**Thermostatic mixing valve for emergency showers and eyewashes**

**Who needs it and why**
- Plants and laboratories where chemicals can splash people. Icy water makes them stop rinsing early, and hot water scalds them.
- One valve blends hot and cold water for two drench showers and four eyewashes.

**Performance**
- Blend stays at 16 to 38 °C (ANSI/ISEA Z358.1) from 11 to 200 L/min, with supply pressures up to 0.5 bar apart.
- 200 L/min at a pressure drop of 2 bar.
- Set to 29 °C at the factory. Adjustable over at least 20 to 30 °C, only with a tool, with the blend temperature shown on the valve.

**When something fails**
- Cold supply lost: no more than 4 L/min of hot water comes through.
- Hot supply lost: at least 150 L/min of cold at a 2 bar drop.
- Temperature control dead: hot shuts off, cold keeps running.
- Hot and cold never cross into each other's pipes.

**Site**
- Supplies up to 8.6 bar; hot water up to 82 °C.
- Drinking-water rules: no leaded or dezincifying metal in contact with water.
- Used rarely, tested often. The control is serviced yearly with the valve on its pipes and both supplies shut at the valve.

**Must fit**
- Hot (left) and cold pipes from below, 1 in NPT, on 222.25 mm centres.
- Blend pipe upward, 1-1/4 in NPT.
- Plugged 3/4 in NPT test port on the cold side.
- Within 330 mm wide, 330 mm high and 125 mm deep without pipes, so that it can go in a wall recess.
- Under 13 kg without pipes: one fitter lifts it, and the pipes carry it.

**Business**
- 1,500 a year.
- Factory cost under $600.
- Maker: a valve foundry and machine shop. It has no thread mill, so large threads are tapped, and valves are assembled by hand.

# The design

**What the valve must survive**

Normal blending is the easy part. The design is settled by three failures: cold lost, hot lost, and a dead temperature element. The last two pull against each other. Both leave the control feeling cold or feeling nothing, yet one needs the cold port open while hot is absent, and the other needs hot shut while it is still there. No power can be assumed, so springs and water pressure must do the work.

**Where the outlet goes**

The inlets are fixed at 222.25 mm. A control barrel with room for a useful sensor comes out near 87 mm across, and the towers over the inlets near 60. With the barrel midway, only about 36 mm is left on each side, and the outlet boss needs 59. Putting the boss behind the barrel makes the valve about 147 mm deep, over the 125 allowed. So I move the barrel toward the cold side, 138 mm from the hot inlet and 84.25 from the cold. That opens 63 mm between hot tower and barrel, and the outlet rises there, in line with everything else. The dome over the barrel clears the outlet pipe by 8.7 mm, so the control lifts out with the pipes in place.

A body machined from a block 288 × 88 × 130 mm starts at 29 kg. With half of it bored away it still breaks the 13 kg limit before anything is fitted, and it wastes costly metal. I choose one sand casting in phosphor bronze with 5 mm walls and a core. Its worst places are the flat wing sides, at most 60 mm between supports: 0.86 × 60² / (2 × 5²) = 62 MPa, about half the yield of the cast metal.

The core forms three galleries round the main bore: blend on top, cold in the middle, hot at the bottom. The hot passage slopes under the outlet chamber. The mould parts through the port axes, with 1.2° of draft. The heavy collars round the tower threads need risers of their own.

**One piston, two ports**

A piston slides in a 50.8 mm liner. Its rim meters cold against the end of a fixed sleeve, and its skirt meters hot against the liner's floor. At 29 °C the gaps are 2.5 and 1.3 mm, or π × 45 × 2.5 = 353 mm² and π × 50.4 × 1.3 = 206 mm². At 2 bar and a flow coefficient of 0.7 these alone would pass about 297 and 173 L/min. A 200 L/min blend of 60 °C and 10 °C water needs 124 and 76, so most of the drop is left for the other passages.

A seal on the piston is tempting. But 160 mm of O-ring at perhaps 0.15 N/mm of friction takes 24 N, and the return spring has only 33 N at the top of its travel. I use a metal fit with 0.03 mm of play: a honed liner and a ground stainless 316 piston.

That play decides how hot is shut. A land that shuts the hot with only 1 mm of cover would leak some 5 L/min at the widest fit of 0.04 mm, 8.6 bar and 82 °C (3.2 mm² of gap at about 28 m/s), which is over the limit. So the skirt closes on the floor as a face seat, and the running fit above the slots is 13.6 mm long, which with the piston centred leaks about 0.5 L/min at the mean play of 0.03 mm and 0.5 × (4/3)³ = 1.2 at the widest.

**Driving it**

The blend rises inside the sleeve along a bought liquid-filled thermostat, 30 mm across, that gives 0.27 mm/K. It pushes a rod, and the rod pushes the piston through a preloaded overtravel spring. At 29 °C the hot port is 1.3 / 0.27 = 4.8 K from shut. At the hottest setting, 0.7 mm higher, it shuts at 29 + 2 / 0.27 = 36.4 °C.

If cold is lost with 82 °C water and the coldest setting, the rod must go on after the piston has landed: 3.9 + 53 × 0.27 − 1.3 = 16.9 mm. I give it 18. The overtravel spring starts at 167 N, four times the return spring's 42 N, and reaches 167 + 11.9 × 16.9 = 368 N. The thermostat is therefore ordered for 400 N.

**The two cold failures**

With hot lost, the chilled thermostat lets the piston rise and its rim enters the sleeve. Cold pressure on the 447 mm² step round the rim then pushes the piston back down from about 0.8 bar (36 N), and the cold port opens at about 0.9 (39 N).

With the thermostat dead, the return spring lifts the piston past every working position. A bypass groove opens the cold at 8.3 mm, the step leaves the cold ring at 9.1, and the bottom land shuts the hot at 11.1. During a draw the cold on the step would hold the piston down. So the piston's bridge has three windows, 459 mm² in all, small enough that hot water rushing through them lifts it by about as much. With hot lost there is no such lift, so the first failure is not hindered.

**Setting and stops**

An M5 screw bears on the thermostat, and a 4 mm key turns it through a 5.5 mm hole in a cover. A limit screw stops the thermostat at one end and the set screw's head at the other, 4.6 mm apart. An O-ring on the thermostat's neck keeps these screws dry, so the limit screw and cover can be cheap free-cutting C360 brass. Everything turned in bronze is in contact with water and stays lead-free.

Each tower holds a seat, a spring-loaded check and a slotted stop stem. The check lifts 8 mm, and its opening, π × 24 × 8 = 603 mm², exceeds the seat's 452. Both towers take the same parts, which doubles the batch to 3,000 and serves the cost aim.

**Making and assembling**

The dome is sand cast round one plain core and turned. Caps, nut and pushrod start as hexagon bar; the sleeve starts as tube; liner, piston, seats, stems and holders are turned. Large taps float, so the lands in the body have 0.4 mm of play and only O-rings touch them. Ring squeeze stays between 12 and 28 percent even when the unit sits to one side. Springs are coiled from stainless wire; the flat seals and the label are die-cut. Thermostat, thermometer, strainers, plug, nipples, set screw and O-rings are bought.

Seats and strainers go in first, then each cap with its stem, spring and holder as one unit. Piston, rod and springs go into the liner. The sleeve and then the liner go into the dome, and that unit into the body. Thermostat, control cap, screws and cover follow from above, then plug, label and thermometer. The valve is pressure tested, set to 29 °C and given its nipples.

**Check against the brief**

- Blend of 16 to 38 °C: to be tested. I expect about 20 to 34 °C up to a shower's draw. From there to 200 L/min, with the supplies 0.5 bar apart, the blend still has to be worked out. Shut-off at the hottest setting has 38 − 36.4 = 1.6 K in hand.
- 200 L/min at 2 bar: to be tested; estimate 240.
- Adjustment of 20 to 30 °C: to be tested; estimate 18 to 31 °C. Tool only: met. Temperature shown: met, by a dial with its stem in the outlet chamber.
- Cold lost, 4 L/min: to be tested; estimate at most 3.8 at the worst corner, a thin margin. A play of 0.04 mm can come out at 0.05, and with the piston to one side, 8.6 bar and 82 °C I would expect 4.7. With 0.03 mm the widest fit is 0.04, and the leak falls at least in step with it, to 4.7 × 0.04 / 0.05 = 3.8. Every valve gets a shut-off test, and the piston must be tested for sticking.
- Hot lost, 150 L/min: to be tested; estimate 170, a thin margin. A single shower that needs 76 L/min may get only 65. The return spring can't be softer, since with a dead control it must lift the piston against 0.5 bar on the step. So the installation sheet calls for showers that still get 76 L/min with 2 bar lost in the valve, where it passes about 170. Whether the site can give them that pressure is still to be asked of the buyer, so this stays open.
- Control dead: missed. The bridge's lift is only calculated, so it is to be tested first. Even shut, the bottom land has just 1 mm of cover and can leak a few litres of hot a minute into the cold. With cold more than about 0.6 bar above hot, the piston can hang and pass 56 °C water until the draw stops. The bridge's windows must be smaller, so that the piston rises at 0.5 bar with margin, and the bottom land needs more cover; both are to be worked out, and the first costs some flow.
- No crossing: missed with grit in the pipes, otherwise to be tested. Each supply has a check, but the strainers sit after the seats, so grit from the pipes can hold a seal open. A strainer must go ahead of each seat; its pressure drop has to be worked out.
- 8.6 bar and 82 °C: body stress met at 62 MPa; joints to be pressure tested.
- Wetted metals: met by phosphor bronze, stainless steel, copper and red brass. A plug bought only as lead-free could still dezincify, so it is ordered in a brass that resists this too.
- Service in place: met for the control where about 120 mm is free above the valve, since the unit reaches 120 mm down into the body and lifts straight out. Missed in a recess 330 mm high, which leaves only 330 − 291 = 39 mm: either the buyer agrees to a recess with 120 mm free above the valve, or the unit must be redesigned to come out in shorter parts. Cleaning a strainer means removing its stop, so that supply must be shut upstream.
- Pipes: centres met at 138 + 84.25 = 222.25 mm; the plugged 3/4 in test port is on the cold tower; the taper threads are to be gauged on first pieces.
- Size: met, 291 wide, 291 high and 108 mm deep, against 330, 330 and 125.
- Mass: estimate 11.6 kg, to be weighed. The pipes can carry that: 114 N puts about 0.5 MPa on the roots of the two inlet threads.
- Cost: not costed; it has to be worked out against the $600 before release. The single casting, shared tower parts, stock hexagons and brass dry parts serve it.

One more trade-off lies between the hottest setting and the bypass. With a stop at 32 °C, 1.1 mm up, and a bypass at 7.6 mm, a valve chilled below 5 °C by a hot failure could keep an eyewash cold until it had warmed by up to 4 K. So the limit screw stops at 31 °C, 0.7 mm up, with its cold stop at 18 °C, and the bypass opens at 8.3 mm. Even at the hottest setting it stays shut down to 29 − (8.3 − 0.7) / 0.27 = 0.9 °C. The step's release and the hot shut-off sit 0.7 mm higher as well, which takes a piston travel of 13.4 mm. If only the step left later, the hot port would be just 1.3 mm open by then instead of 2, and the bridge would lose much of its lift.

The model that follows doesn't yet have the smaller bridge windows, the longer cover of the bottom land or the strainers ahead of the seats. All three hold up its release, since each protects the person rinsing.

design.py (build123d, millimetres) builds the pieces and their assembly, and ends with product, the parts list, where each made piece names the folder of its shop programs. Its other words: bodies: what moves as one, the first standing still; joins: how the copies of a body hold; joints: a tree, each at 0 in the pose drawn; after: joints that move first; holds_by: the pair that keeps a setting, or hand, or load; stops: copies that meet at the end of a range; followers: pushed along until they touch; springs: their two ends; order: each copy with the way it comes from, and how far; show: about six seconds of the product at work; stands: false if it is held, hung or bolted down; mounted: what a wall, door or bench holds; yearly: how many are made in a year; spec: the ratings, loads, sizes and flows of such a product. Part 1 of 2:

FILE: design.py
"""Thermostatic mixing valve for emergency showers and eyewashes."""
from functools import cache
from math import cos, radians, tan

from build123d import *


# Threads: (major diameter, pitch)
# The pipe threads are ASME B1.20.1, drilled to the handbook and cut with 1:16 taper taps; each is drawn and listed at the diameter of its small end
INLET_NPT, OUTLET_NPT, PLUG_NPT = (32.2, 2.209), (40.9, 2.209), (25.7, 1.814)  # NPT 1, 1-1/4 and 3/4: 33.2, 42 and 26.6 at the port's face
GAUGE_NPT = (12.9, 1.411)  # NPT 1/4: 13.6 at the port's face
DOME_M, CAP_M, SEAT_M, CONTROL_M = (76, 1.5), (45, 1.5), (32, 1.5), (33, 1.5)
LINER_M, STEM_M, COVER_M, LIMIT_M, SET_M, NUT_M = (56, 1), (16, 1.5), (20, 1), (14, 1), (5, 0.8), (8, 1.25)
TAP_DRILLS = {INLET_NPT: 29.4, OUTLET_NPT: 38.1, PLUG_NPT: 23.4, GAUGE_NPT: 11.1}

# O-ring seats
CORD, GLAND, GROOVE = 2.5, 2, 3.5  # cord, radial room, groove width
SMALL_CORD, SMALL_GLAND, SMALL_GROOVE = 1.8, 1.5, 2.5
NECK, UNDERCUT, COUNTERBORE = 5, 1.5, 5.5  # where the ring's groove ends under a shoulder, its depth, and the bore that it seals in
RING_Z, MOUTH = GROOVE / 2 - NECK, 0.8  # the ring's middle; the 30 degree lead-in opens 0.6 wider than the free ring
EDGE, LEAD = 0.4, 1  # broken edge, thread chamfer

# Body: z = 0 on its top face, x = 0 on the main bore
HOT_X, INLET_CENTRES, OUTLET_X = -138, 222.25, -73.3
COLD_X = HOT_X + INLET_CENTRES
TOWERS = (HOT_X, COLD_X)
WALL, DRAFT, BLEND = 5, 1.2, 3
BARREL_D, BARREL_Z, BARREL_R = 87, -130, 14
TOWER_D, WING_TOP, WING_Z = 59.5, -11, -81
COLLAR_Z, COLLAR_STEP, OUTLET_D = -12.5, 1.5, 59
SLOPE_X, SLOPE = -119, 27.5
INLET_D, INLET_Z, INLET_TAP = 50.8, -113, 19
WEB, WEB_Z = 5, -107.5
PAD_W, PAD_Y, PAD_TOP, PAD_Z = 42.5, 44, -23.5, -112.5
LUG_X, LUG_Z, LUG_D, LUG_Y, LUG_HOLE = -36, -120.5, 19, 32, 7.5
SLOPE_END = WING_Z - (LUG_X - SLOPE_X) * tan(radians(SLOPE))
SIDE_X, SIDE_Z, SIDE_D = 119.5, -44.5, 36.5
GAUGE_Z, GAUGE_BOSS_Y, GAUGE_BOSS_D = -37.5, -35, 26
CEILING, FLOOR = WING_TOP - WALL, WING_Z + WALL + 0.5
MIX_X, MIX_Z, WINDOW_W = -98, -50, 42  # outlet chamber and the galleries' windows
LAND_1, LAND_2 = (68, -33, -46), (60, -68, -80)  # bore, top and bottom of the lands between the galleries
LAND_PLAY = 0.4  # the centre section hangs on the dome's thread, and only its O-rings touch the lands
SEAT_Z, SEAT_RECESS, SEAT_TAP = -77, 43, 15.5

# Dome, at its heights over the body, and adjuster, at its heights over the dome's top
DOME_SIDE, DOME_R, DOME_TOP, DOME_AF = 85, 22, 128, 57
DOME_THREAD, SPIGOT_BORE, SPIGOT_END = 16, 60, -47
SOCKET_TOP, DOME_RING_Z, DOME_NECK_Z = -37, -40, 110
WAIST_Z, WAIST_H, WAIST_WINDOWS, WAIST_SAW, WAIST_AT = -24.5, 15, 4, 63, 50  # windows from the dome into the top gallery
CONTROL_AF, CONTROL_HEX, CONTROL_NECK_D, CONTROL_NECK = 38.1, 13, 22.2, 19
CONTROL_THREAD, CONTROL_TOP, CONTROL_BORE, CONTROL_BORE_TOP = 16, 25, 15, 12
COVER_D, COVER_H, COVER_HOLE = 25.4, 13, 5.5
COVER_ROOF, LIMIT_TOP, LIMIT_LENGTH, LIMIT_AF, LIMIT_HEX, LIMIT_BORE = 2, 28.8, 18.5, 12, 5.5, 9
SET_LENGTH, SET_HEAD_D, SET_HEAD, SET_KEY = 14, 8.5, 5, 4
RUN_OUT_D, RUN_OUT = 5.5, 3 * SET_M[1]  # room for the unthreaded shank under an ISO 4762 head
HOTTER, COLDER = 0.7, -3.9  # the thermostat's shift from 29 C to 31 C and to 18 C, on supplies of 60 C and 10 C

# Thermostat, pushrod, piston, liner and sleeve, as they stand at 29 C
# Down, the piston's skirt shuts the hot on the liner's floor. Up, its rim enters the sleeve and shuts the cold to a bleed of 14 mm2.
# Hot supply lost: cold pressure on the step round the rim (447 mm2) overcomes the return spring at 0.8 bar and opens the cold, at any temperature.
# Thermostat dead: the return spring lifts the piston past all working positions. In a draw, the hot water's drop through the bridge offsets the cold on the step;
# then the bypass groove opens the cold, the step leaves the cold ring, and last the bottom land shuts the hot.
STAT_TOP = DOME_TOP + LIMIT_TOP - LIMIT_LENGTH - HOTTER
STAT_LENGTH, STAT_D, STAT_MID_D, STAT_BULB, STAT_MID, STAT_RING, BELLOWS = 133, 30, 24, 75, 22, 5, 67
TRAVEL, OVERTRAVEL = 13.4, 18  # water of 82 C at the coldest setting takes 16.9 of the overtravel
DROP, COLD_GAP = 1.3, 2.5  # the openings of the hot and the cold port
RISE = TRAVEL - DROP
BYPASS_AT, LAP, LAND_EDGE = 8.3, 1.2, 0.2  # the bypass opens above the rise that water of 1 C gives at the hottest setting; the bottom land's cover at the top, and its lead-in
BORE, PISTON_PLAY = 50.8, 0.03  # the liner is honed and the piston ground, each within 0.005, so that any two go together
SLEEVE_END, SLEEVE_TOP, SLEEVE_D, SLEEVE_BORE, SLEEVE_FLANGE_D, SLEEVE_PLAY = -47.3, 75, 48, 42, 54.5, 0.03
THROAT_D, THROAT_L, RIM_PLAY = 45, 12, 0.2
LINER_TOP, LINER_Z, LINER_FLOOR, SPRING_RECESS, FOOT_AF, FOOT_H = -39, -114, -110.5, 37, 30, 6
COLD_Z, COLD_RING, COLD_RING_D, COLD_HOLE, COLD_HOLES = -53.8, 7, 54, 6.8, 20
HOT_Z, HOT_SLOT, HOT_SLOTS, SLOT_SAW, SLOT_AT, HOT_SEAT, HOT_RING_D = -89.5, 5, 6, 50, 47.5, -108.7, 55.5
RIM_Z, STEP_Z, SKIRT_Z = SLEEVE_END - COLD_GAP, SLEEVE_END - RISE, HOT_SEAT + DROP
RIM_BORE, SKIRT_BORE, LIP_D, LIP_W, BOTTOM_LAND, HOT_GROOVE_D = 39, 41, 50.4, 0.3, 3, 45
BYPASS, BYPASS_D, BYPASS_HOLE, BYPASS_HOLES = 6.5, 46, 6.2, 14
BYPASS_Z = COLD_Z - COLD_RING / 2 - BYPASS_AT - BYPASS / 2
BRIDGE_Z, BRIDGE_T, BRIDGE_HOLE, BRIDGE_SINK = -79, 4, 12, 15
KIDNEYS, KIDNEY_PCD, KIDNEY_W, KIDNEY_ARC = 3, 28.5, 10, 30  # the hot water's way through the bridge, a throttle that lifts the piston
ROD_D, ROD_AF, ROD_COLLAR, ROD_GUIDE_D, ROD_THREAD = 11.1, 27, 3, 20, 11
NUT_AF, NUT_H = 17, 11

# Stop and check valves
CAP_AF, CAP_H, CAP_FLANGE, STEM_BORE, SLOT_W, SLOT_DEPTH = 50.8, 19, 2.5, 12, 1.5, 2.5
CAP_THREAD, CAP_STEP, CAP_END, STEM_TAP, STEM_COLLAR, STEM_THREAD, STEM_RING = 15.5, 19.5, 29.5, -2.5, 6, 17, 6
SEAT_AF, SEAT_FLANGE, SEAT_HEX, SEAT_H, SEAT_THREAD, SEAT_BORE, SEAT_LIP = 30, 2.5, 13, 14, 13.5, 24, 29.4  # its socket wrench passes the cap's thread
SEAL_D, SEAL_T, SQUEEZE, PEG_D, BARB_D, LIFT = 31, 3, 0.5, 8, 10.5, 8
HOLDER_D, HOLDER_DISC, HOLDER_H, HOLDER_FLOOR = 34, 4, 21.5, 5
CUP = SEAL_T - SQUEEZE + SEAT_H - SEAT_HEX  # the holder's rim keeps the seal from spreading, and lands on the seat's hexagon at full squeeze
SPRING_SPIGOT, GRIP_D, GRIP = 22, 23, 2  # the check spring's end coils are pushed over these bands, so the unit comes out as one
STRAINER_D, STRAINER_T, STRAINER_L = 38, 0.5, 61  # clear of a pipe in the side port that is a turn deep
HOLDER_Z = SEAT_Z + SEAT_H + SEAL_T

# Springs: wire, outside diameter, active coils, free length, fitted length
RETURN_SPRING = (2.1, 35.5, 7, 94.5, BRIDGE_Z - LINER_FLOOR)  # 42 N with the hot shut, 33 N at the top
OVERTRAVEL_SPRING = (3.5, 28, 7.5, 74, 60)  # 167 N before it gives
CHECK_SPRING = (1.7, 26, 7, 43, -CAP_STEP - HOLDER_Z - HOLDER_DISC)
COLLAR_UNDER = BRIDGE_Z + BRIDGE_T + OVERTRAVEL_SPRING[4]
ROD_TOP = STAT_TOP - STAT_LENGTH + BELLOWS

# Thermometer, plug, label and nipples
DIAL_Y, BEZEL_D, BEZEL_H, DIAL_D, DIAL_DEPTH, CASE_H = -64, 81, 6, 74.5, 2, 13
TICKS, TICK_STEP, TICK_R, TICK_L, TICK_W, DIAL_T = 19, 15, 33, 5, 1.3, 1.5
POINTER_TIP, POINTER_TAIL, POINTER_W = 28.5, 17, 4.6
SPINDLE_D, PROBE_D, PROBE_L, GAUGE_IN, GAUGE_AF = 2, 6.35, 50.8, 10, 17.5  # a 2 in stem
PLUG_OUT, PLUG_H, PLUG_SQUARE = 3.2, 15, 12.7
LABEL_W, LABEL_H, LABEL_T, LABEL_Z = 39.5, 64.5, 0.5, -78.8
INLET_PIPE, OUTLET_PIPE = (INLET_NPT, 33.4, 27, 70), (OUTLET_NPT, 42.2, 35, 89)  # thread, outside, bore and length
PIPE_THREAD, PIPE_IN = 20, 15.5  # the nipples stand screwed home in their ports
TOP = -INLET_Z - PIPE_IN + INLET_PIPE[-1]

UP, DOWN = (Align.CENTER, Align.CENTER, Align.MIN), (Align.CENTER, Align.CENTER, Align.MAX)


def minor(thread):
    return TAP_DRILLS.get(thread, thread[0] - thread[1])


def neck(thread):
    return thread[0] - 2 * UNDERCUT


def corners(af):
    return af / cos(radians(30))


def turned(*profile):
    """A solid of revolution about z from (diameter, z) points."""
    with BuildPart() as part:
        with BuildSketch(Plane.XZ):
            Polygon(*[(d / 2, z) for d, z in profile], align=None)
        revolve(axis=Axis.Z)
    return part.part


def hexagon(af):
    with BuildPart() as bar:
        with BuildSketch():
            RegularPolygon(af / 2, 6, major_radius=False)
        extrude(amount=100, both=True)
    return bar.part


def flats(af, low, high):
    """What the mill takes off round a hexagon, from z = low to high."""
    with BuildPart() as waste:
        with BuildSketch(Plane.XY.offset(low)):
            Circle(af)
            RegularPolygon(af / 2, 6, major_radius=False, mode=Mode.SUBTRACT)
        extrude(amount=high - low)
    return waste.part


def hex_head(af, low, high):
    """Profile of a hexagon from high down to low, its corners chamfered at 30 degrees."""
    face, over = af - EDGE, corners(af) + EDGE
    drop = (over - face) / 2 * tan(radians(30))
    return [(face, high), (over, high - drop), (over, low + drop), (face, low)]


def spigot(thread, length):
    """Profile under a shoulder at z = 0: a collar, the groove for an O-ring, then the thread."""
    d, collar = thread[0], neck(thread) + 2 * GLAND - 0.2
    return [(collar, 0), (collar, GROOVE - NECK), (neck(thread), GROOVE - NECK), (neck(thread), -NECK), (d - LEAD, -NECK), (d, -NECK - LEAD / 2),
            (d, LEAD - length), (d - 2 * LEAD, -length)]


def port(thread, depth):
    """Profile of the hole that takes such a spigot: lead-in, sealing bore and thread."""
    bore = neck(thread) + 2 * GLAND
    return [(bore + 2 * MOUTH, 0), (bore, -MOUTH / tan(radians(30))), (bore, -COUNTERBORE), (thread[0], -COUNTERBORE), (thread[0], -depth)]


def groove(d, root, z, width):
    return [(d, z + width / 2), (root, z + width / 2), (root, z - width / 2), (d, z - width / 2)]


def revolved(profile):
    """The solid between a profile of (diameter, z) points and the z axis."""
    return turned((0, profile[0][1]), *profile, (0, profile[-1][1]))


def drafted(outline, reach):
    """An outline in the parting plane (x, z), drawn out to both sides with draft."""
    with BuildPart() as part:
        for way in (1, -1):
            extrude(Plane.XZ * outline, amount=reach, dir=(0, way, 0), taper=DRAFT)
    return part.part


@cache
def collars():
    """The top face: four rings joined by webs."""
    with BuildSketch() as plan:
        Circle((BARREL_D + COLLAR_STEP) / 2)
        with Locations(*[(x, 0) for x in TOWERS]):
            Circle((TOWER_D + COLLAR_STEP) / 2)
        with Locations((OUTLET_X, 0)):
            Circle(OUTLET_D / 2)
        with Locations((HOT_X, 0)):
            Rectangle(INLET_CENTRES, WEB, align=(Align.MIN, Align.CENTER))
        fillet([v for v in plan.vertices() if abs(v.Y) > 1], 2)
    return plan.sketch


@cache
def body_outside():
    with BuildSketch() as side:
        Polygon((HOT_X - 40, WING_TOP), (HOT_X - 40, WING_Z), (SLOPE_X, WING_Z), (LUG_X, SLOPE_END), (0, SLOPE_END), (0, WING_Z),
                (COLD_X + 40, WING_Z), (COLD_X + 40, WING_TOP), align=None)
        fillet(side.vertices().filter_by(lambda v: v.X == SLOPE_X), 12)
    with BuildPart() as wings:
        with BuildSketch():
            with Locations((HOT_X + INLET_CENTRES / 2, 0)):
                SlotCenterToCenter(INLET_CENTRES, TOWER_D)
        extrude(amount=BARREL_Z)
        add(drafted(side.sketch, TOWER_D / 2 + 1), mode=Mode.INTERSECT)
        fillet([e for f in wings.faces() if abs(f.normal_at().Z) > 0.5 for e in f.edges()
                if abs(e.center().Y) > 5 and abs((e % 0.5).Y) < 0.99], BLEND)
    with BuildSketch() as lug:
        with Locations((LUG_X, LUG_Z)):
            Circle(LUG_D / 2)
            Rectangle(-LUG_X - BLEND, LUG_D, align=(Align.MIN, Align.CENTER))
    with BuildSketch() as pad:
        with Locations((0, (PAD_TOP + PAD_Z) / 2)):
            Rectangle(PAD_W + 2 * PAD_Y * tan(radians(DRAFT)), PAD_TOP - PAD_Z + 2 * PAD_Y * tan(radians(DRAFT)))
    with BuildPart() as body:
        with BuildSketch(Plane.XZ) as barrel:
            Polygon((0, COLLAR_Z), (0, BARREL_Z - 1), (BARREL_D / 2, BARREL_Z + 0.5), (BARREL_D / 2, COLLAR_Z - 2), ((BARREL_D + COLLAR_STEP) / 2, COLLAR_Z), align=None)
            fillet(barrel.vertices().sort_by(Axis.Y)[1], BARREL_R)
        revolve(axis=Axis.Z)
        extrude(collars(), amount=COLLAR_Z)
        with Locations(*[(x, 0, COLLAR_Z) for x in TOWERS]):
            Cone((TOWER_D - COLLAR_STEP) / 2, (TOWER_D + COLLAR_STEP) / 2, 4, align=DOWN)
        with Locations((OUTLET_X, 0, COLLAR_Z)):
            Cylinder(OUTLET_D / 2, WALL, align=DOWN)
        add(wings.part)
        with Locations(*[(x, 0, INLET_Z) for x in TOWERS]):
            Cylinder(INLET_D / 2, FLOOR - INLET_Z, align=UP)
        with Locations((HOT_X + INLET_CENTRES / 2, 0, WEB_Z)):
            Box(INLET_CENTRES, WEB, FLOOR - WEB_Z, align=UP)
        fillet(body.edges(Select.NEW).filter_by(lambda e: abs(e.center().Y) > 2), 2)
        add(drafted(pad.sketch, PAD_Y))
        fillet(body.edges(Select.NEW).filter_by(lambda e: abs(e.center().X) > PAD_W / 4), 2)
        add(drafted(lug.sketch, LUG_Y))
        with Locations(Plane.YZ.offset(SIDE_X) * Pos(0, SIDE_Z)):
            Cylinder(SIDE_D / 2, SIDE_X - COLD_X, align=DOWN)
        with Locations(Plane.XZ.offset(-GAUGE_BOSS_Y) * Pos(OUTLET_X, GAUGE_Z)):
            Cone(GAUGE_BOSS_D / 2 + 3, GAUGE_BOSS_D / 2, 8, align=DOWN)
        fillet(body.edges(Select.NEW), 2)
    return body.part


def wing_room(*outline):
    """The part of the wings' hollow that lies within an outline (x, z), outside the barrel."""
    with BuildPart() as room:
        with BuildSketch(Plane.XZ):
            Polygon(*outline, align=None)
        extrude(amount=TOWER_D, both=True)
        with BuildSketch():
            with Locations((HOT_X + INLET_CENTRES / 2, 0)):
                SlotCenterToCenter(INLET_CENTRES, TOWER_D - 2 * WALL)
        extrude(amount=BARREL_Z, mode=Mode.INTERSECT)
        Cylinder(BARREL_D / 2, -BARREL_Z, align=DOWN, mode=Mode.SUBTRACT)
        fillet([e for e in room.edges() if not (e.center().X in TOWERS and abs((e % 0.5).Z) > 0.99)], BLEND)
    return room.part


@cache
def body_rooms():
    """The cored rooms: three galleries round the main bore (mixed, cold, hot), each with a window into its wing."""
    passage, knee = LUG_Z + LUG_D / 2, SLOPE_X + 2
    galleries = [(CEILING, LAND_1[1], -1), (LAND_1[2], LAND_2[1], 1), (LAND_2[2], BARREL_Z + WALL, -1)]
    with BuildPart() as rooms:
        with BuildSketch(Plane.XZ) as rings:
            for top, low, _ in galleries:
                with Locations((0, low)):
                    Rectangle(BARREL_D / 2 - WALL, top - low, align=Align.MIN)
            fillet(rings.vertices().group_by(Axis.X)[-1].sort_by(Axis.Y)[0], BARREL_R - WALL)
            fillet(rings.vertices().group_by(Axis.X)[-1].sort_by(Axis.Y)[1:], BLEND)
        revolve(axis=Axis.Z)
        for top, low, way in galleries:
            low = max(low, passage)
            with BuildSketch(Plane.YZ):
                with Locations((0, (top + low) / 2)):
                    RectangleRounded(WINDOW_W, top - low - 1, BLEND + 1)
            extrude(amount=way * (BARREL_D / 2 + BLEND))
        add(wing_room((MIX_X, CEILING), (MIX_X, MIX_Z), (0, MIX_Z), (0, CEILING)))
        add(wing_room((0, CEILING), (0, FLOOR), (COLD_X + TOWER_D, FLOOR), (COLD_X + TOWER_D, CEILING)))
        add(wing_room((HOT_X - TOWER_D, CEILING), (HOT_X - TOWER_D, FLOOR), (knee, FLOOR), (knee + (FLOOR - passage) / tan(radians(SLOPE)), passage),
                      (0, passage), (0, MIX_Z - WALL), (MIX_X - WALL, MIX_Z - WALL), (MIX_X - WALL, CEILING)))
        with Locations(Plane.XZ * Pos(LUG_X, LUG_Z)):
            Cylinder(LUG_HOLE / 2 + WALL - 0.5, 2 * LUG_Y, mode=Mode.SUBTRACT)
    return rooms.part


def land_bore(land):
    d, top, low = land
    return [(d + 2 * LEAD, top), (d, top - LEAD / tan(radians(30))), (d, low)]


@cache
def make_body():
    with BuildPart() as body:
        add(body_outside())
        add(body_rooms(), mode=Mode.SUBTRACT)
        for profile in (port(DOME_M, 1 - CEILING), land_bore(LAND_1), land_bore(LAND_2)):
            add(revolved(profile), mode=Mode.SUBTRACT)
        with Locations(*[(x, 0, 0) for x in TOWERS]):
            add(revolved(port(CAP_M, 1 - CEILING)), mode=Mode.SUBTRACT)
            with Locations((0, 0, SEAT_Z)):
                Cylinder(SEAT_RECESS / 2, WALL, align=UP, mode=Mode.SUBTRACT)
                add(revolved(port(SEAT_M, SEAT_TAP)), mode=Mode.SUBTRACT)
                Cylinder(minor(SEAT_M) / 2, SEAT_Z - INLET_Z, align=DOWN, mode=Mode.SUBTRACT)
            with Locations(Plane.XY.offset(INLET_Z) * Rot(180, 0, 0)):
                add(pipe_port(INLET_NPT, INLET_TAP), mode=Mode.SUBTRACT)
        with Locations((OUTLET_X, 0, 0)):
            add(pipe_port(OUTLET_NPT, 1 - CEILING), mode=Mode.SUBTRACT)
        with Locations(Plane.YZ.offset(SIDE_X) * Pos(0, SIDE_Z)):
            Cylinder(PLUG_NPT[0] / 2, 20, align=DOWN, mode=Mode.SUBTRACT)
        with Locations(Plane.XZ.offset(-GAUGE_BOSS_Y) * Pos(OUTLET_X, GAUGE_Z)):
            Cylinder(GAUGE_NPT[0] / 2, 15, align=DOWN, mode=Mode.SUBTRACT)
        with Locations(Plane.XZ * Pos(LUG_X, LUG_Z)):
            Cylinder(LUG_HOLE / 2, 3 * LUG_Y, mode=Mode.SUBTRACT)
    return body.part


def pipe_port(thread, depth):
    return revolved([(thread[0] + 2 * LEAD, 0), (thread[0], -LEAD), (thread[0], -depth)])


DOME_FOOT = LAND_1[0] - LAND_PLAY
DOME_SPIGOT = [(BARREL_D, 0), *spigot(DOME_M, DOME_THREAD), (DOME_FOOT, -DOME_THREAD), *groove(DOME_FOOT, LAND_1[0] - 2 * GLAND, DOME_RING_Z, GROOVE),
               (DOME_FOOT, SPIGOT_END + LEAD), (DOME_FOOT - 2 * LEAD, SPIGOT_END)]

DOME_CROWN = [(corners(DOME_AF) - 4, DOME_TOP), (corners(DOME_AF), DOME_TOP - 2)]
DOME_SOCKET = [(LINER_M[0] + LEAD, SPIGOT_END), (LINER_M[0], SPIGOT_END + LEAD / 2), (LINER_M[0], SOCKET_TOP - 2.5), (LINER_M[0] + EDGE, SOCKET_TOP - 2.5),
               (LINER_M[0] + EDGE, SOCKET_TOP), (BORE + LEAD, SOCKET_TOP), (BORE, SOCKET_TOP + LEAD / 2), (BORE, LAND_1[1] + 1)]


@cache
def dome_outside():
    """The dome above its shoulder."""
    with BuildPart() as dome:
        Cylinder(BARREL_D / 2, DOME_SIDE + DOME_R, align=UP)
        fillet(dome.edges().sort_by(Axis.Z)[-1], DOME_R)
        with BuildSketch(Plane.XY.offset(DOME_SIDE)) as head:
            RegularPolygon(DOME_AF / 2, 6, major_radius=False)
            fillet(head.vertices(), BLEND)
        extrude(amount=DOME_TOP - DOME_SIDE)
        fillet(dome.edges().filter_by_position(Axis.Z, DOME_SIDE + DOME_R / 2, DOME_SIDE + DOME_R), 2)
    return dome.part

@cache
def dome_room():
    """The cored room, a plain bell."""
    inner, roof = BARREL_D / 2 - WALL, DOME_SIDE + DOME_R - WALL
    with BuildPart() as room:
        with BuildSketch(Plane.XZ) as half:
            Polygon((0, DOME_NECK_Z), (0, LAND_1[1]), (SPIGOT_BORE / 2, LAND_1[1]), (SPIGOT_BORE / 2, 0), (inner, inner - SPIGOT_BORE / 2), (inner, roof),
                    (inner - DOME_R + WALL - 1, roof), (CONTROL_M[0] / 2 + 1, DOME_NECK_Z), align=None)
            fillet(half.vertices().group_by(Axis.X)[-1].sort_by(Axis.Y)[-1], DOME_R - WALL)
            fillet(half.vertices().group_by(Axis.Y)[0].sort_by(Axis.X)[-1], BLEND)
        revolve(axis=Axis.Z)
    return room.part


@cache
def make_dome():
    with BuildPart() as dome:
        add(dome_outside())
        add(revolved(DOME_SPIGOT))
        add(dome_room(), mode=Mode.SUBTRACT)
        add(turned(*DOME_CROWN, (corners(DOME_AF), DOME_TOP)), mode=Mode.SUBTRACT)
        add(revolved(DOME_SOCKET), mode=Mode.SUBTRACT)
        with Locations((0, 0, WAIST_Z)), PolarLocations(WAIST_AT, WAIST_WINDOWS, 45):
            Cylinder(WAIST_SAW / 2, WAIST_H, mode=Mode.SUBTRACT)
        with Locations((0, 0, DOME_TOP)):
            add(revolved(port(CONTROL_M, DOME_TOP - DOME_NECK_Z + 1)), mode=Mode.SUBTRACT)
    return dome.part


PILOT_D = BORE - SLEEVE_PLAY
SLEEVE_OUT = [(SLEEVE_D - 2 * EDGE, SLEEVE_TOP), (SLEEVE_D, SLEEVE_TOP - EDGE), (SLEEVE_D, LAND_1[1] + BLEND), (PILOT_D, LAND_1[1]), (PILOT_D, SOCKET_TOP),
              (SLEEVE_FLANGE_D, SOCKET_TOP), (SLEEVE_FLANGE_D, LINER_TOP), (PILOT_D, LINER_TOP), (PILOT_D, SLEEVE_END + EDGE), (PILOT_D - 2 * EDGE, SLEEVE_END)]
SLEEVE_IN = [(THROAT_D, SLEEVE_END), (THROAT_D, SLEEVE_END + THROAT_L), (SLEEVE_BORE, SLEEVE_END + THROAT_L + LEAD), (SLEEVE_BORE, SLEEVE_TOP)]


def make_sleeve():  # it centres the liner in the dome, which clamp its flange, and leads the blend along the thermostat
    return turned(*SLEEVE_OUT, *SLEEVE_IN)


LINER_D, LINER_RING_Z, LINER_NECK = LAND_2[0] - LAND_PLAY, (LAND_2[1] + LAND_2[2]) / 2 - 1, SPIGOT_END - 0.5
FOOT_D, FOOT_Z = corners(FOOT_AF) + EDGE, LINER_Z - FOOT_H
LINER_OUT = [(LINER_M[0] - 1.4, LINER_TOP), (LINER_M[0], LINER_TOP - 0.7), (LINER_M[0], LINER_NECK + 2), (LINER_M[0] - 1.5, LINER_NECK + 2),
             (LINER_M[0] - 1.5, LINER_NECK), (LINER_D - 2 * EDGE, LINER_NECK), (LINER_D, LINER_NECK - EDGE),
             *groove(LINER_D, LAND_2[0] - 2 * GLAND, LINER_RING_Z, GROOVE), (LINER_D, LINER_Z + 1.5), (LINER_D - 3, LINER_Z),
             (FOOT_D, LINER_Z), *hex_head(FOOT_AF, FOOT_Z, LINER_Z)[2:]]
LINER_IN = [(BORE + LEAD, LINER_TOP), (BORE, LINER_TOP - LEAD), (BORE, HOT_SEAT), (SPRING_RECESS, HOT_SEAT), (SPRING_RECESS, LINER_FLOOR)]
RINGS = [(COLD_RING_D, COLD_Z - COLD_RING / 2, COLD_Z + COLD_RING / 2), (HOT_RING_D, HOT_SEAT, SKIRT_Z + BOTTOM_LAND + RISE - LAP)]  # grooves in the bore: diameter, bottom, top


def radial(z, count, radius):
    """Places round the z axis, each with its own z pointing outward."""
    return [Rot(0, 0, 360 * k / count) * Pos(radius, 0, z) * Rot(0, 90, 0) for k in range(count)]


def make_liner():  # the seats' socket wrench turns it by its foot
    with BuildPart() as liner:
        add(revolved(LINER_OUT))
        add(flats(FOOT_AF, FOOT_Z, LINER_Z), mode=Mode.SUBTRACT)
        add(revolved(LINER_IN), mode=Mode.SUBTRACT)
        for d, low, top in RINGS:
            with Locations((0, 0, low)):
                Cylinder(d / 2, top - low, align=UP, mode=Mode.SUBTRACT)
        with Locations(*radial(COLD_Z, COLD_HOLES, LINER_D / 2)):
            Hole(COLD_HOLE / 2, depth=8)
        with Locations((0, 0, HOT_Z)), PolarLocations(SLOT_AT, HOT_SLOTS):
            Cylinder(SLOT_SAW / 2, HOT_SLOT, mode=Mode.SUBTRACT)
    return liner.part


PISTON_D, RIM_D, HOT_EDGE, LAND_Z = BORE - PISTON_PLAY, THROAT_D - RIM_PLAY, HOT_Z + HOT_SLOT / 2 + 1, SKIRT_Z + BOTTOM_LAND
PISTON_OUT = [(RIM_D, RIM_Z), (RIM_D, STEP_Z), (PISTON_D - 2 * EDGE, STEP_Z), (PISTON_D, STEP_Z - EDGE), *groove(PISTON_D, BYPASS_D, BYPASS_Z, BYPASS),
              (PISTON_D, HOT_EDGE), (HOT_GROOVE_D, HOT_EDGE), (HOT_GROOVE_D, LAND_Z), (PISTON_D - 2 * LAND_EDGE, LAND_Z), (PISTON_D, LAND_Z - LAND_EDGE),
              (PISTON_D, SKIRT_Z + EDGE), (LIP_D, SKIRT_Z)]
RIM_IN = [(RIM_BORE, RIM_Z), (RIM_BORE, BRIDGE_Z + BRIDGE_T)]
SKIRT_IN = [(LIP_D - 2 * LIP_W, SKIRT_Z), (SKIRT_BORE, SKIRT_Z + BOTTOM_LAND / 2), (SKIRT_BORE, BRIDGE_Z)]


def make_piston():  # hot water comes down the long groove, round the bottom land and in under the skirt's lip
    with BuildPart() as piston:
        add(revolved(PISTON_OUT))
        add(revolved(RIM_IN), mode=Mode.SUBTRACT)
        add(revolved(SKIRT_IN), mode=Mode.SUBTRACT)
        with Locations((0, 0, BRIDGE_Z + BRIDGE_T)):
            CounterSinkHole(BRIDGE_HOLE / 2, BRIDGE_SINK / 2, counter_sink_angle=90)
        with BuildSketch(Plane.XY.offset(BRIDGE_Z)):
            with PolarLocations(0, KIDNEYS):
                SlotArc(Edge.make_circle(KIDNEY_PCD / 2, start_angle=0, end_angle=KIDNEY_ARC), KIDNEY_W)
        extrude(amount=BRIDGE_T, mode=Mode.SUBTRACT)
        with Locations(*radial(BYPASS_Z, BYPASS_HOLES, BYPASS_D / 2)):
            Hole(BYPASS_HOLE / 2, depth=6)
    return piston.part


ROD_STOP, ROD_END, ROD_SLIDE_D = BRIDGE_Z + BRIDGE_T + OVERTRAVEL, BRIDGE_Z - ROD_THREAD, BRIDGE_HOLE - 0.2
ROD_OUT = [(ROD_D - 2 * LEAD, ROD_TOP), (ROD_D, ROD_TOP - LEAD), (ROD_D, COLLAR_UNDER + ROD_COLLAR), (corners(ROD_AF) + EDGE, COLLAR_UNDER + ROD_COLLAR),
           (corners(ROD_AF) + EDGE, COLLAR_UNDER), (ROD_GUIDE_D, COLLAR_UNDER), (ROD_GUIDE_D, ROD_STOP + EDGE), (ROD_GUIDE_D - 2 * EDGE, ROD_STOP),
           (ROD_SLIDE_D, ROD_STOP), (ROD_SLIDE_D, BRIDGE_Z + LEAD), (ROD_SLIDE_D - LEAD, BRIDGE_Z),
           (NUT_M[0] - 1.8, BRIDGE_Z), (NUT_M[0] - 1.8, BRIDGE_Z - 2.5), (NUT_M[0], BRIDGE_Z - 2.5), (NUT_M[0], ROD_END + LEAD), (NUT_M[0] - 2 * LEAD, ROD_END)]


def make_pushrod():  # a spanner holds it by the collar while its nut is tightened
    with BuildPart() as rod:
        add(revolved(ROD_OUT))
        add(hexagon(ROD_AF), mode=Mode.INTERSECT)
    return rod.part


NUT_OUT = [(NUT_AF - EDGE, 0), *hex_head(NUT_AF, -NUT_H, -2)]


def make_pushrod_nut():
    with BuildPart() as nut:
        add(revolved(NUT_OUT))
        add(hexagon(NUT_AF), mode=Mode.INTERSECT)
        with Locations(Plane.XY, Plane.XY.offset(-NUT_H) * Rot(180, 0, 0)):
            CounterSinkHole(NUT_M[0] / 2, (NUT_M[0] + LEAD) / 2, counter_sink_angle=90)
    return nut.part


def make_thermostat():  # its bellows and fill are left undrawn
    d, low = CONTROL_BORE - 0.1, -STAT_LENGTH
    with BuildPart() as shell:
        add(revolved([(d - 2 * LEAD, 0), (d, -LEAD), *groove(d, CONTROL_BORE - 2 * SMALL_GLAND, -STAT_RING, SMALL_GROOVE), (d, low + STAT_BULB + STAT_MID),
                   (STAT_MID_D, low + STAT_BULB + STAT_MID), (STAT_MID_D, low + STAT_BULB), (STAT_D, low + STAT_BULB), (STAT_D, low)]))
        with Locations((0, 0, low)):
            Cylinder(ROD_D / 2 + 0.1, BELLOWS + RISE - COLDER + 5, align=UP, mode=Mode.SUBTRACT)
    return shell.part


def make_bellows_head():  # the closed end of the bellows, which the fill drives down
    with BuildPart() as head:
        Cylinder(ROD_D / 2, 4, align=UP)
    return head.part


CONTROL_OUT = [(COVER_M[0] - 1.4, CONTROL_TOP), (COVER_M[0], CONTROL_TOP - 0.7), (COVER_M[0], CONTROL_NECK + 1.6), (COVER_M[0] - 1.5, CONTROL_NECK + 1.6),
               (COVER_M[0] - 1.5, CONTROL_NECK), (CONTROL_NECK_D, CONTROL_NECK), (CONTROL_NECK_D, CONTROL_HEX),
               *hex_head(CONTROL_AF, 1.5, CONTROL_HEX), (CONTROL_AF - EDGE, 0), *spigot(CONTROL_M, CONTROL_THREAD)]
CONTROL_IN = [(CONTROL_BORE + LEAD, -CONTROL_THREAD), (CONTROL_BORE, LEAD - CONTROL_THREAD), (CONTROL_BORE, CONTROL_BORE_TOP)]


def make_control_cap():
    with BuildPart() as cap:
        add(revolved(CONTROL_OUT))
        add(hexagon(CONTROL_AF), mode=Mode.INTERSECT)
        add(revolved(CONTROL_IN), mode=Mode.SUBTRACT)
        with Locations((0, 0, CONTROL_TOP)):
            CounterSinkHole(LIMIT_M[0] / 2, (LIMIT_M[0] + LEAD) / 2, counter_sink_angle=90)
    return cap.part


LIMIT_OUT = [(LIMIT_M[0] - 1.4, 0), (LIMIT_M[0], -0.7), (LIMIT_M[0], 0.7 - LIMIT_LENGTH), (LIMIT_M[0] - 1.4, -LIMIT_LENGTH)]
LIMIT_FLOOR = SET_LENGTH + COLDER - HOTTER - LIMIT_LENGTH


def make_limit_screw():  # its end stops the thermostat at 31 C and its floor the set screw's head at 18 C; a socket wrench resets both
    with BuildPart() as screw:
        add(revolved(LIMIT_OUT))
        add(flats(LIMIT_AF, -LIMIT_HEX, 0), mode=Mode.SUBTRACT)
        CounterBoreHole(SET_M[0] / 2, LIMIT_BORE / 2, -LIMIT_FLOOR)
        Hole(RUN_OUT_D / 2, depth=RUN_OUT - LIMIT_FLOOR)
    return screw.part


def make_set_screw():  # ISO 4762, for a 4 mm (5/32 in) key
    with BuildPart() as screw:
        Cylinder(SET_M[0] / 2, SET_LENGTH, align=DOWN)
        Cylinder(SET_HEAD_D / 2, SET_HEAD, align=UP)
        chamfer(screw.edges().sort_by(Axis.Z)[0], 0.6)
        chamfer(screw.edges().sort_by(Axis.Z)[-1], EDGE)
        with BuildSketch(Plane.XY.offset(SET_HEAD)):
            RegularPolygon(SET_KEY / 2, 6, major_radius=False)
        extrude(amount=-2.75, mode=Mode.SUBTRACT)
    return screw.part


COVER_TAP = CONTROL_TOP - CONTROL_NECK + 1.5 * COVER_M[1]
COVER_OUT = [(COVER_D - 2 * LEAD, COVER_H), (COVER_D, COVER_H - LEAD), (COVER_D, EDGE), (COVER_D - 2 * EDGE, 0)]
COVER_IN = [(COVER_M[0], 0), (COVER_M[0], COVER_TAP), (minor(COVER_M), COVER_TAP), (minor(COVER_M), COVER_H - COVER_ROOF)]


def make_limit_cover():
    with BuildPart() as cover:
        add(revolved(COVER_OUT))
        add(revolved(COVER_IN), mode=Mode.SUBTRACT)
        Hole(COVER_HOLE / 2)
    return cover.part


STRAINER_SPIGOT = STRAINER_D - 2 * STRAINER_T - EDGE
CAP_OUT = [*hex_head(CAP_AF, CAP_FLANGE, CAP_H), (CAP_AF - EDGE, 0), *spigot(CAP_M, CAP_THREAD), (STRAINER_SPIGOT, -CAP_THREAD),
           (STRAINER_SPIGOT, LEAD - CAP_STEP), (STRAINER_SPIGOT - 2 * LEAD, -CAP_STEP), (GRIP_D, -CAP_STEP), (GRIP_D, -CAP_STEP - GRIP),
           (SPRING_SPIGOT, -CAP_STEP - 2 * GRIP), (SPRING_SPIGOT, LEAD - CAP_END), (SPRING_SPIGOT - 2 * LEAD, -CAP_END)]
CAP_IN = [(STEM_M[0] + LEAD, -CAP_END), (STEM_M[0], LEAD / 2 - CAP_END), (STEM_M[0], STEM_TAP), (minor(STEM_M), STEM_TAP), (minor(STEM_M), 0), (STEM_BORE + LEAD, 0), (STEM_BORE, LEAD),
          (STEM_BORE, CAP_H - EDGE), (STEM_BORE + 2 * EDGE, CAP_H)]


def make_check_cap():
    with BuildPart() as cap:
        add(revolved(CAP_OUT))
        add(hexagon(CAP_AF), mode=Mode.INTERSECT)
        add(revolved(CAP_IN), mode=Mode.SUBTRACT)
    return cap.part


STEM_D, STEM_TIP, STEM_LOW = STEM_BORE - 0.1, HOLDER_Z + HOLDER_FLOOR + LIFT, -STEM_COLLAR - STEM_THREAD
STEM_OUT = [(STEM_D - 2 * EDGE, CAP_H), (STEM_D, CAP_H - EDGE), *groove(STEM_D, STEM_BORE - 2 * SMALL_GLAND, CAP_H - STEM_RING, SMALL_GROOVE), (STEM_D, 0),
            (STEM_M[0] - 2.2, 0), (STEM_M[0] - 2.2, -STEM_COLLAR), (STEM_M[0] - LEAD, -STEM_COLLAR), (STEM_M[0], -STEM_COLLAR - LEAD / 2), (STEM_M[0], STEM_LOW),
            (STEM_D - 0.2, STEM_LOW), (STEM_D - 0.2, STEM_TIP + LEAD), (STEM_D - 0.2 - 2 * LEAD, STEM_TIP)]


def make_stop_stem():
    with BuildPart() as stem:
        add(revolved(STEM_OUT))
        with Locations((0, 0, CAP_H)):
            Box(2 * STEM_D, SLOT_W, SLOT_DEPTH, align=DOWN, mode=Mode.SUBTRACT)
    return stem.part


HOLDER_OUT = [(17, HOLDER_H), (18, HOLDER_H - 0.5), (18, HOLDER_DISC + 3 * GRIP), (GRIP_D, HOLDER_DISC + GRIP), (GRIP_D, HOLDER_DISC), (HOLDER_D - 2 * EDGE, HOLDER_DISC),
              (HOLDER_D, HOLDER_DISC - EDGE), (HOLDER_D, -CUP), (BARB_D, -CUP), (PEG_D - 1, -2 * SEAL_T)]


def make_seal_holder():
    with BuildPart() as holder:
        add(revolved(HOLDER_OUT))
        add(turned((PEG_D, 0), (SEAL_D, 0), (SEAL_D, -CUP), (BARB_D, -CUP), (BARB_D, -SEAL_T), (PEG_D, -SEAL_T)), mode=Mode.SUBTRACT)
        with Locations((0, 0, HOLDER_H)):
            CounterSinkHole(STEM_BORE / 2, STEM_BORE / 2 + LEAD, depth=HOLDER_H - HOLDER_FLOOR, counter_sink_angle=90)
    return holder.part


def make_flat_seal():
    with BuildPart() as seal:
        Cylinder(SEAL_D / 2, SEAL_T, align=UP)
        Hole(PEG_D / 2)
    return seal.part


SEAT_OUT = [(SEAT_LIP - 2 * EDGE, SEAT_H), (SEAT_LIP, SEAT_H - EDGE), (SEAT_LIP, SEAT_HEX), (corners(SEAT_AF) + EDGE, SEAT_HEX), (corners(SEAT_AF) + EDGE, SEAT_FLANGE),
            (STRAINER_SPIGOT - LEAD, SEAT_FLANGE), (STRAINER_SPIGOT, SEAT_FLANGE - LEAD / 2), (STRAINER_SPIGOT, 0), *spigot(SEAT_M, SEAT_THREAD)]
SEAT_IN = [(SEAT_BORE + 2 * EDGE, SEAT_H), (SEAT_BORE, SEAT_H - EDGE), (SEAT_BORE, -SEAT_THREAD)]


def make_seat():
    with BuildPart() as seat:
        add(revolved(SEAT_OUT))
        add(flats(SEAT_AF, SEAT_FLANGE, SEAT_H), mode=Mode.SUBTRACT)
        add(revolved(SEAT_IN), mode=Mode.SUBTRACT)
    return seat.part


def tube(outer, wall, length):
    with BuildPart() as part:
        Cylinder(outer / 2, length, align=UP)
        Hole(outer / 2 - wall)
    return part.part


def make_strainer():  # woven mesh, which the water passes, drawn as a plain tube
    return tube(STRAINER_D, STRAINER_T, STRAINER_L)


def make_spring(wire, outer, coils, free, fitted):
    return tube(outer, wire, fitted)


def make_o_ring(bore, cord):
    with BuildPart() as ring:
        Torus((bore + cord) / 2, cord / 2)
    return ring.part


def make_nipple(thread, d, bore, length):
    with BuildPart() as nipple:
        add(revolved([(d - 2 * EDGE, length), (d, length - EDGE), (d, PIPE_THREAD), (thread[0], PIPE_IN), (thread[0], LEAD), (thread[0] - 2 * LEAD, 0)]))
        Hole(bore / 2)
    return nipple.part


def make_plug():
    with BuildPart() as plug:
        Cylinder(PLUG_NPT[0] / 2, PLUG_H, align=DOWN)
        with BuildSketch():
            Rectangle(PLUG_SQUARE, PLUG_SQUARE)
        extrude(amount=-10, mode=Mode.SUBTRACT)
    return plug.part


def make_label():
    with BuildPart() as label:
        with BuildSketch():
            RectangleRounded(LABEL_W, LABEL_H, 0.5)
        extrude(amount=LABEL_T)
    return label.part


GAUGE_SEAT = DIAL_Y - GAUGE_BOSS_Y  # the thermometer's z = 0 is the front of its bezel

def make_thermometer():  # its clear window and its bimetal coil are left undrawn
    with BuildPart() as case:
        add(revolved([(BEZEL_D - LEAD, 0), (BEZEL_D, -LEAD), (BEZEL_D, LEAD - BEZEL_H), (DIAL_D + 2, -BEZEL_H), (DIAL_D + 2, 2 - CASE_H), (DIAL_D - 2, -CASE_H),
                      (16, -CASE_H - 1), (16, GAUGE_SEAT + 3), (GAUGE_NPT[0], GAUGE_SEAT + 3), (GAUGE_NPT[0], GAUGE_SEAT - GAUGE_IN),
                      (PROBE_D, GAUGE_SEAT - GAUGE_IN), (PROBE_D, GAUGE_SEAT + 3 - PROBE_L)]))
        with BuildSketch(Plane.XY.offset(GAUGE_SEAT + 3)):
            RegularPolygon(GAUGE_AF / 2, 6, major_radius=False)
        extrude(amount=8)
        Hole(DIAL_D / 2, depth=DIAL_DEPTH + DIAL_T)
        Hole(SPINDLE_D / 2 + 0.05, depth=CASE_H - 3)
    return case.part


def make_dial():
    with BuildPart() as dial:
        Cylinder(DIAL_D / 2, DIAL_T, align=DOWN)
        Hole(SPINDLE_D / 2 + 0.05)
        with PolarLocations(TICK_R, TICKS, 90 - TICK_STEP * (TICKS - 1) / 2, TICK_STEP * TICKS):
            Box(TICK_L, TICK_W, DIAL_T - 0.3, align=DOWN, mode=Mode.SUBTRACT)
    return dial.part


def make_pointer():
    with BuildPart() as pointer:
        with BuildSketch():
            Polygon((-POINTER_W / 2, -POINTER_TAIL), (POINTER_W / 2, -POINTER_TAIL), (0.2, POINTER_TIP), (-0.2, POINTER_TIP), align=None)
        extrude(amount=0.5)
        Cylinder(SPINDLE_D / 2, CASE_H - DIAL_DEPTH - 2, align=DOWN)
    return pointer.part


def at(x=0, z=0):
    return Pos(x, 0, TOP + z)


if __name__ == "__main__":
    gauge = Pos(OUTLET_X, DIAL_Y, TOP + GAUGE_Z) * Rot(90, 0, 0)
    cap, stem, holder, seal, seat, strainer = make_check_cap(), make_stop_stem(), make_seal_holder(), make_flat_seal(), make_seat(), make_strainer()
    check_spring, inlet = make_spring(*CHECK_SPRING), make_nipple(*INLET_PIPE)
    assembly = Compound(children=[
        at() * make_body(),  # Body-1
        at() * make_dome(),  # Dome-1
        at() * make_sleeve(),  # Sleeve-1
        at() * make_liner(),  # Liner-1
        at() * make_piston(),  # Piston-1
        at() * make_pushrod(),  # Pushrod-1
        at(z=BRIDGE_Z) * make_pushrod_nut(),  # Pushrod nut-1
        at(z=LINER_FLOOR) * make_spring(*RETURN_SPRING),  # Return spring-1
        at(z=BRIDGE_Z + BRIDGE_T) * make_spring(*OVERTRAVEL_SPRING),  # Overtravel spring-1
        at(z=STAT_TOP) * make_thermostat(),  # Thermostat-1
        at(z=ROD_TOP) * make_bellows_head(),  # Bellows head-1
        at(z=DOME_TOP) * make_control_cap(),  # Control cap-1
        at(z=DOME_TOP + LIMIT_TOP) * make_limit_screw(),  # Limit screw-1
        at(z=STAT_TOP + SET_LENGTH) * make_set_screw(),  # Set screw-1
        at(z=DOME_TOP + CONTROL_NECK) * make_limit_cover(),  # Limit cover-1
        *[at(x) * cap for x in TOWERS],  # Check cap
        *[at(x) * stem for x in TOWERS],  # Stop stem
        *[at(x, HOLDER_Z + HOLDER_DISC) * check_spring for x in TOWERS],  # Check spring
        *[at(x, HOLDER_Z) * holder for x in TOWERS],  # Seal holder
        *[at(x, HOLDER_Z - SEAL_T) * seal for x in TOWERS],  # Flat seal
        *[at(x, SEAT_Z) * seat for x in TOWERS],  # Seat
        *[at(x, SEAT_Z) * strainer for x in TOWERS],  # Strainer
        at(z=RING_Z) * make_o_ring(neck(DOME_M), CORD),  # Dome O-ring-1
        at(z=DOME_RING_Z) * make_o_ring(LAND_1[0] - 2 * GLAND, CORD),  # Spigot O-ring-1
        at(z=LINER_RING_Z) * make_o_ring(LAND_2[0] - 2 * GLAND, CORD),  # Liner O-ring-1
        at(z=DOME_TOP + RING_Z) * make_o_ring(neck(CONTROL_M), CORD),  # Control cap O-ring-1
        at(z=STAT_TOP - STAT_RING) * make_o_ring(CONTROL_BORE - 2 * SMALL_GLAND, SMALL_CORD),  # Thermostat O-ring-1
        *[at(x, RING_Z) * make_o_ring(neck(CAP_M), CORD) for x in TOWERS],  # Cap O-ring
        *[at(x, SEAT_Z + RING_Z) * make_o_ring(neck(SEAT_M), CORD) for x in TOWERS],  # Seat O-ring
        *[at(x, CAP_H - STEM_RING) * make_o_ring(STEM_BORE - 2 * SMALL_GLAND, SMALL_CORD) for x in TOWERS],  # Stem O-ring
        gauge * make_thermometer(),  # Thermometer-1
        gauge * Pos(0, 0, -DIAL_DEPTH) * make_dial(),  # Dial-1
        gauge * Pos(0, 0, 1 - DIAL_DEPTH) * make_pointer(),  # Pointer-1
        at(SIDE_X + PLUG_OUT, SIDE_Z) * Rot(0, 90, 0) * make_plug(),  # Plug-1
        Pos(0, -PAD_Y, TOP + LABEL_Z) * Rot(90, 0, 0) * make_label(),  # Label-1
        *[at(x, INLET_Z + PIPE_IN) * Rot(180, 0, 0) * inlet for x in TOWERS],  # Inlet nipple
        at(OUTLET_X, -PIPE_IN) * make_nipple(*OUTLET_PIPE),  # Outlet nipple-1
    ])


def thread(size, male, start, end):
    return {"male": male, "d": size[0], "pitch": size[1], "from": start if isinstance(start, list) else [0, 0, start], "to": end if isinstance(end, list) else [0, 0, end]}


def made(folder, material, finish, *threads):
    return {"folder": folder, "material": material, "finish": finish, "threads": list(threads)}


def o_ring(bore, cord):
    return {"bought": f"ORING {bore:g}x{cord:g}", "material": "rubber EPDM", "finish": "black rubber"}


def nipple(size, npt, grams):
    return {"bought": f"red brass pipe nipple NPT {size}, threaded one end", "material": "brass", "finish": "brass", "grams": grams, "threads": [thread(npt, True, 0, PIPE_IN)]}


def point(x=0, z=0):
    return [x, 0, TOP + z]


def flow(x, opened, shut):
    return {"of": "water", "bar": 8.6, "in": point(x, 5 - TOP), "out": point(OUTLET_X, OUTLET_PIPE[-1] - PIPE_IN - 5), "open": opened, "shut": shut, "bore": 3}


def put(*copies, way=(0, 0, 1), travel=40):
    return {"put": list(copies), "from": list(way), "travel": travel}


WETTED = "phosphor bronze"
DRY = "brass C360"
STAINLESS, WIRE = "stainless steel 316", "stainless steel 304"
STAT, GAUGE = "liquid-filled bellows thermostat, 0.27 mm/K from 1 to 82 C, thrust 400 N", "bimetal dial thermometer 3 in, stem 2 in, NPT 1/4"
BELOW, FRONT, Z = (0, 0, -1), (0, -1, 0), [0, 0, 1]
SIDES = [("hot", 1, HOT_X), ("cold", 2, COLD_X)]
TOUCH, SHUT = -360 * LIFT / STEM_M[1], -360 * (LIFT + SQUEEZE) / STEM_M[1]
SET_TURN = 360 / SET_M[1]  # degrees of the set screw to a millimetre
BACKED_OUT = (DOME_TOP + CONTROL_NECK + COVER_H - COVER_ROOF - SET_HEAD - SET_LENGTH - STAT_TOP) * SET_TURN

product = {
    "name": "Thermostatic mixing valve",
    "yearly": 1500,
    "pieces": {
        "Body": made("body", WETTED, "bronze", thread(DOME_M, False, -COUNTERBORE, CEILING), thread(OUTLET_NPT, False, [OUTLET_X, 0, 0], [OUTLET_X, 0, CEILING]),
                     *[thread(size, False, [x, 0, a], [x, 0, b]) for x in TOWERS for size, a, b in
                       [(CAP_M, -COUNTERBORE, CEILING), (SEAT_M, SEAT_Z - COUNTERBORE, SEAT_Z - SEAT_TAP), (INLET_NPT, INLET_Z, INLET_Z + INLET_TAP)]],
                     thread(PLUG_NPT, False, [SIDE_X, 0, SIDE_Z], [SIDE_X - PLUG_H, 0, SIDE_Z]),
                     thread(GAUGE_NPT, False, [OUTLET_X, GAUGE_BOSS_Y, GAUGE_Z], [OUTLET_X, GAUGE_BOSS_Y + GAUGE_IN, GAUGE_Z])),
        "Dome": made("dome", WETTED, "bronze", thread(DOME_M, True, -NECK, -DOME_THREAD), thread(LINER_M, False, SPIGOT_END, SOCKET_TOP - 2.5),
                     thread(CONTROL_M, False, DOME_TOP - COUNTERBORE, DOME_NECK_Z)),
        "Sleeve": made("sleeve", WETTED, "bronze"),
        "Liner": made("liner", WETTED, "bronze", thread(LINER_M, True, LINER_TOP, LINER_NECK + 2)),
        "Piston": made("piston", STAINLESS, "stainless steel"),
        "Pushrod": made("pushrod", STAINLESS, "stainless steel", thread(NUT_M, True, ROD_END, BRIDGE_Z - 2.5)),
        "Pushrod nut": made("pushrod_nut", WETTED, "bronze", thread(NUT_M, False, 0, -NUT_H)),
        "Return spring": made("return_spring", WIRE, "stainless steel"),
        "Overtravel spring": made("overtravel_spring", WIRE, "stainless steel"),
        "Control cap": made("control_cap", WETTED, "bronze", thread(CONTROL_M, True, -NECK, -CONTROL_THREAD), thread(COVER_M, True, CONTROL_TOP, CONTROL_NECK + 1.6),
                            thread(LIMIT_M, False, CONTROL_TOP, CONTROL_BORE_TOP)),
        "Limit screw": made("limit_screw", DRY, "brass", thread(LIMIT_M, True, -LIMIT_HEX, -LIMIT_LENGTH), thread(SET_M, False, LIMIT_FLOOR - RUN_OUT, -LIMIT_LENGTH)),
        "Limit cover": made("limit_cover", DRY, "brass", thread(COVER_M, False, 0, COVER_TAP)),
        "Check cap": made("check_cap", WETTED, "bronze", thread(CAP_M, True, -NECK, -CAP_THREAD), thread(STEM_M, False, -CAP_END, STEM_TAP)),
        "Stop stem": made("stop_stem", WETTED, "bronze", thread(STEM_M, True, -STEM_COLLAR, STEM_LOW)),
        "Check spring": made("check_spring", WIRE, "stainless steel"),
        "Seal holder": made("seal_holder", WETTED, "bronze"),
        "Flat seal": made("flat_seal", "rubber EPDM", "black rubber"),
        "Seat": made("seat", WETTED, "bronze", thread(SEAT_M, True, -NECK, -SEAT_THREAD)),
        "Label": made("label", "PET", "white plastic"),
        "Inlet nipple": nipple("1 x 2-3/4 in", INLET_NPT, 180),
        "Outlet nipple": nipple("1-1/4 x 3-1/2 in", OUTLET_NPT, 330),
        "Thermostat": {"bought": STAT, "material": "copper", "finish": "copper", "grams": 260},
        "Bellows head": {"bought": STAT, "material": "phosphor bronze", "finish": "copper", "grams": 3},
        "Set screw": {"bought": f"ISO4762 M{SET_M[0]}x{SET_LENGTH}", "material": WIRE, "finish": "stainless steel"},
        "Strainer": {"bought": f"strainer screen, 20 mesh, {STRAINER_D} x {STRAINER_L}", "material": WIRE, "finish": "stainless steel", "grams": 12},
        "Thermometer": {"bought": GAUGE, "material": WIRE, "finish": "stainless steel", "grams": 130, "threads": [thread(GAUGE_NPT, True, GAUGE_SEAT + 3, GAUGE_SEAT - GAUGE_IN)]},
        "Dial": {"bought": GAUGE, "material": "aluminium", "finish": "white paint", "grams": 17},
        "Pointer": {"bought": GAUGE, "material": "aluminium", "finish": "black paint", "grams": 0.2},
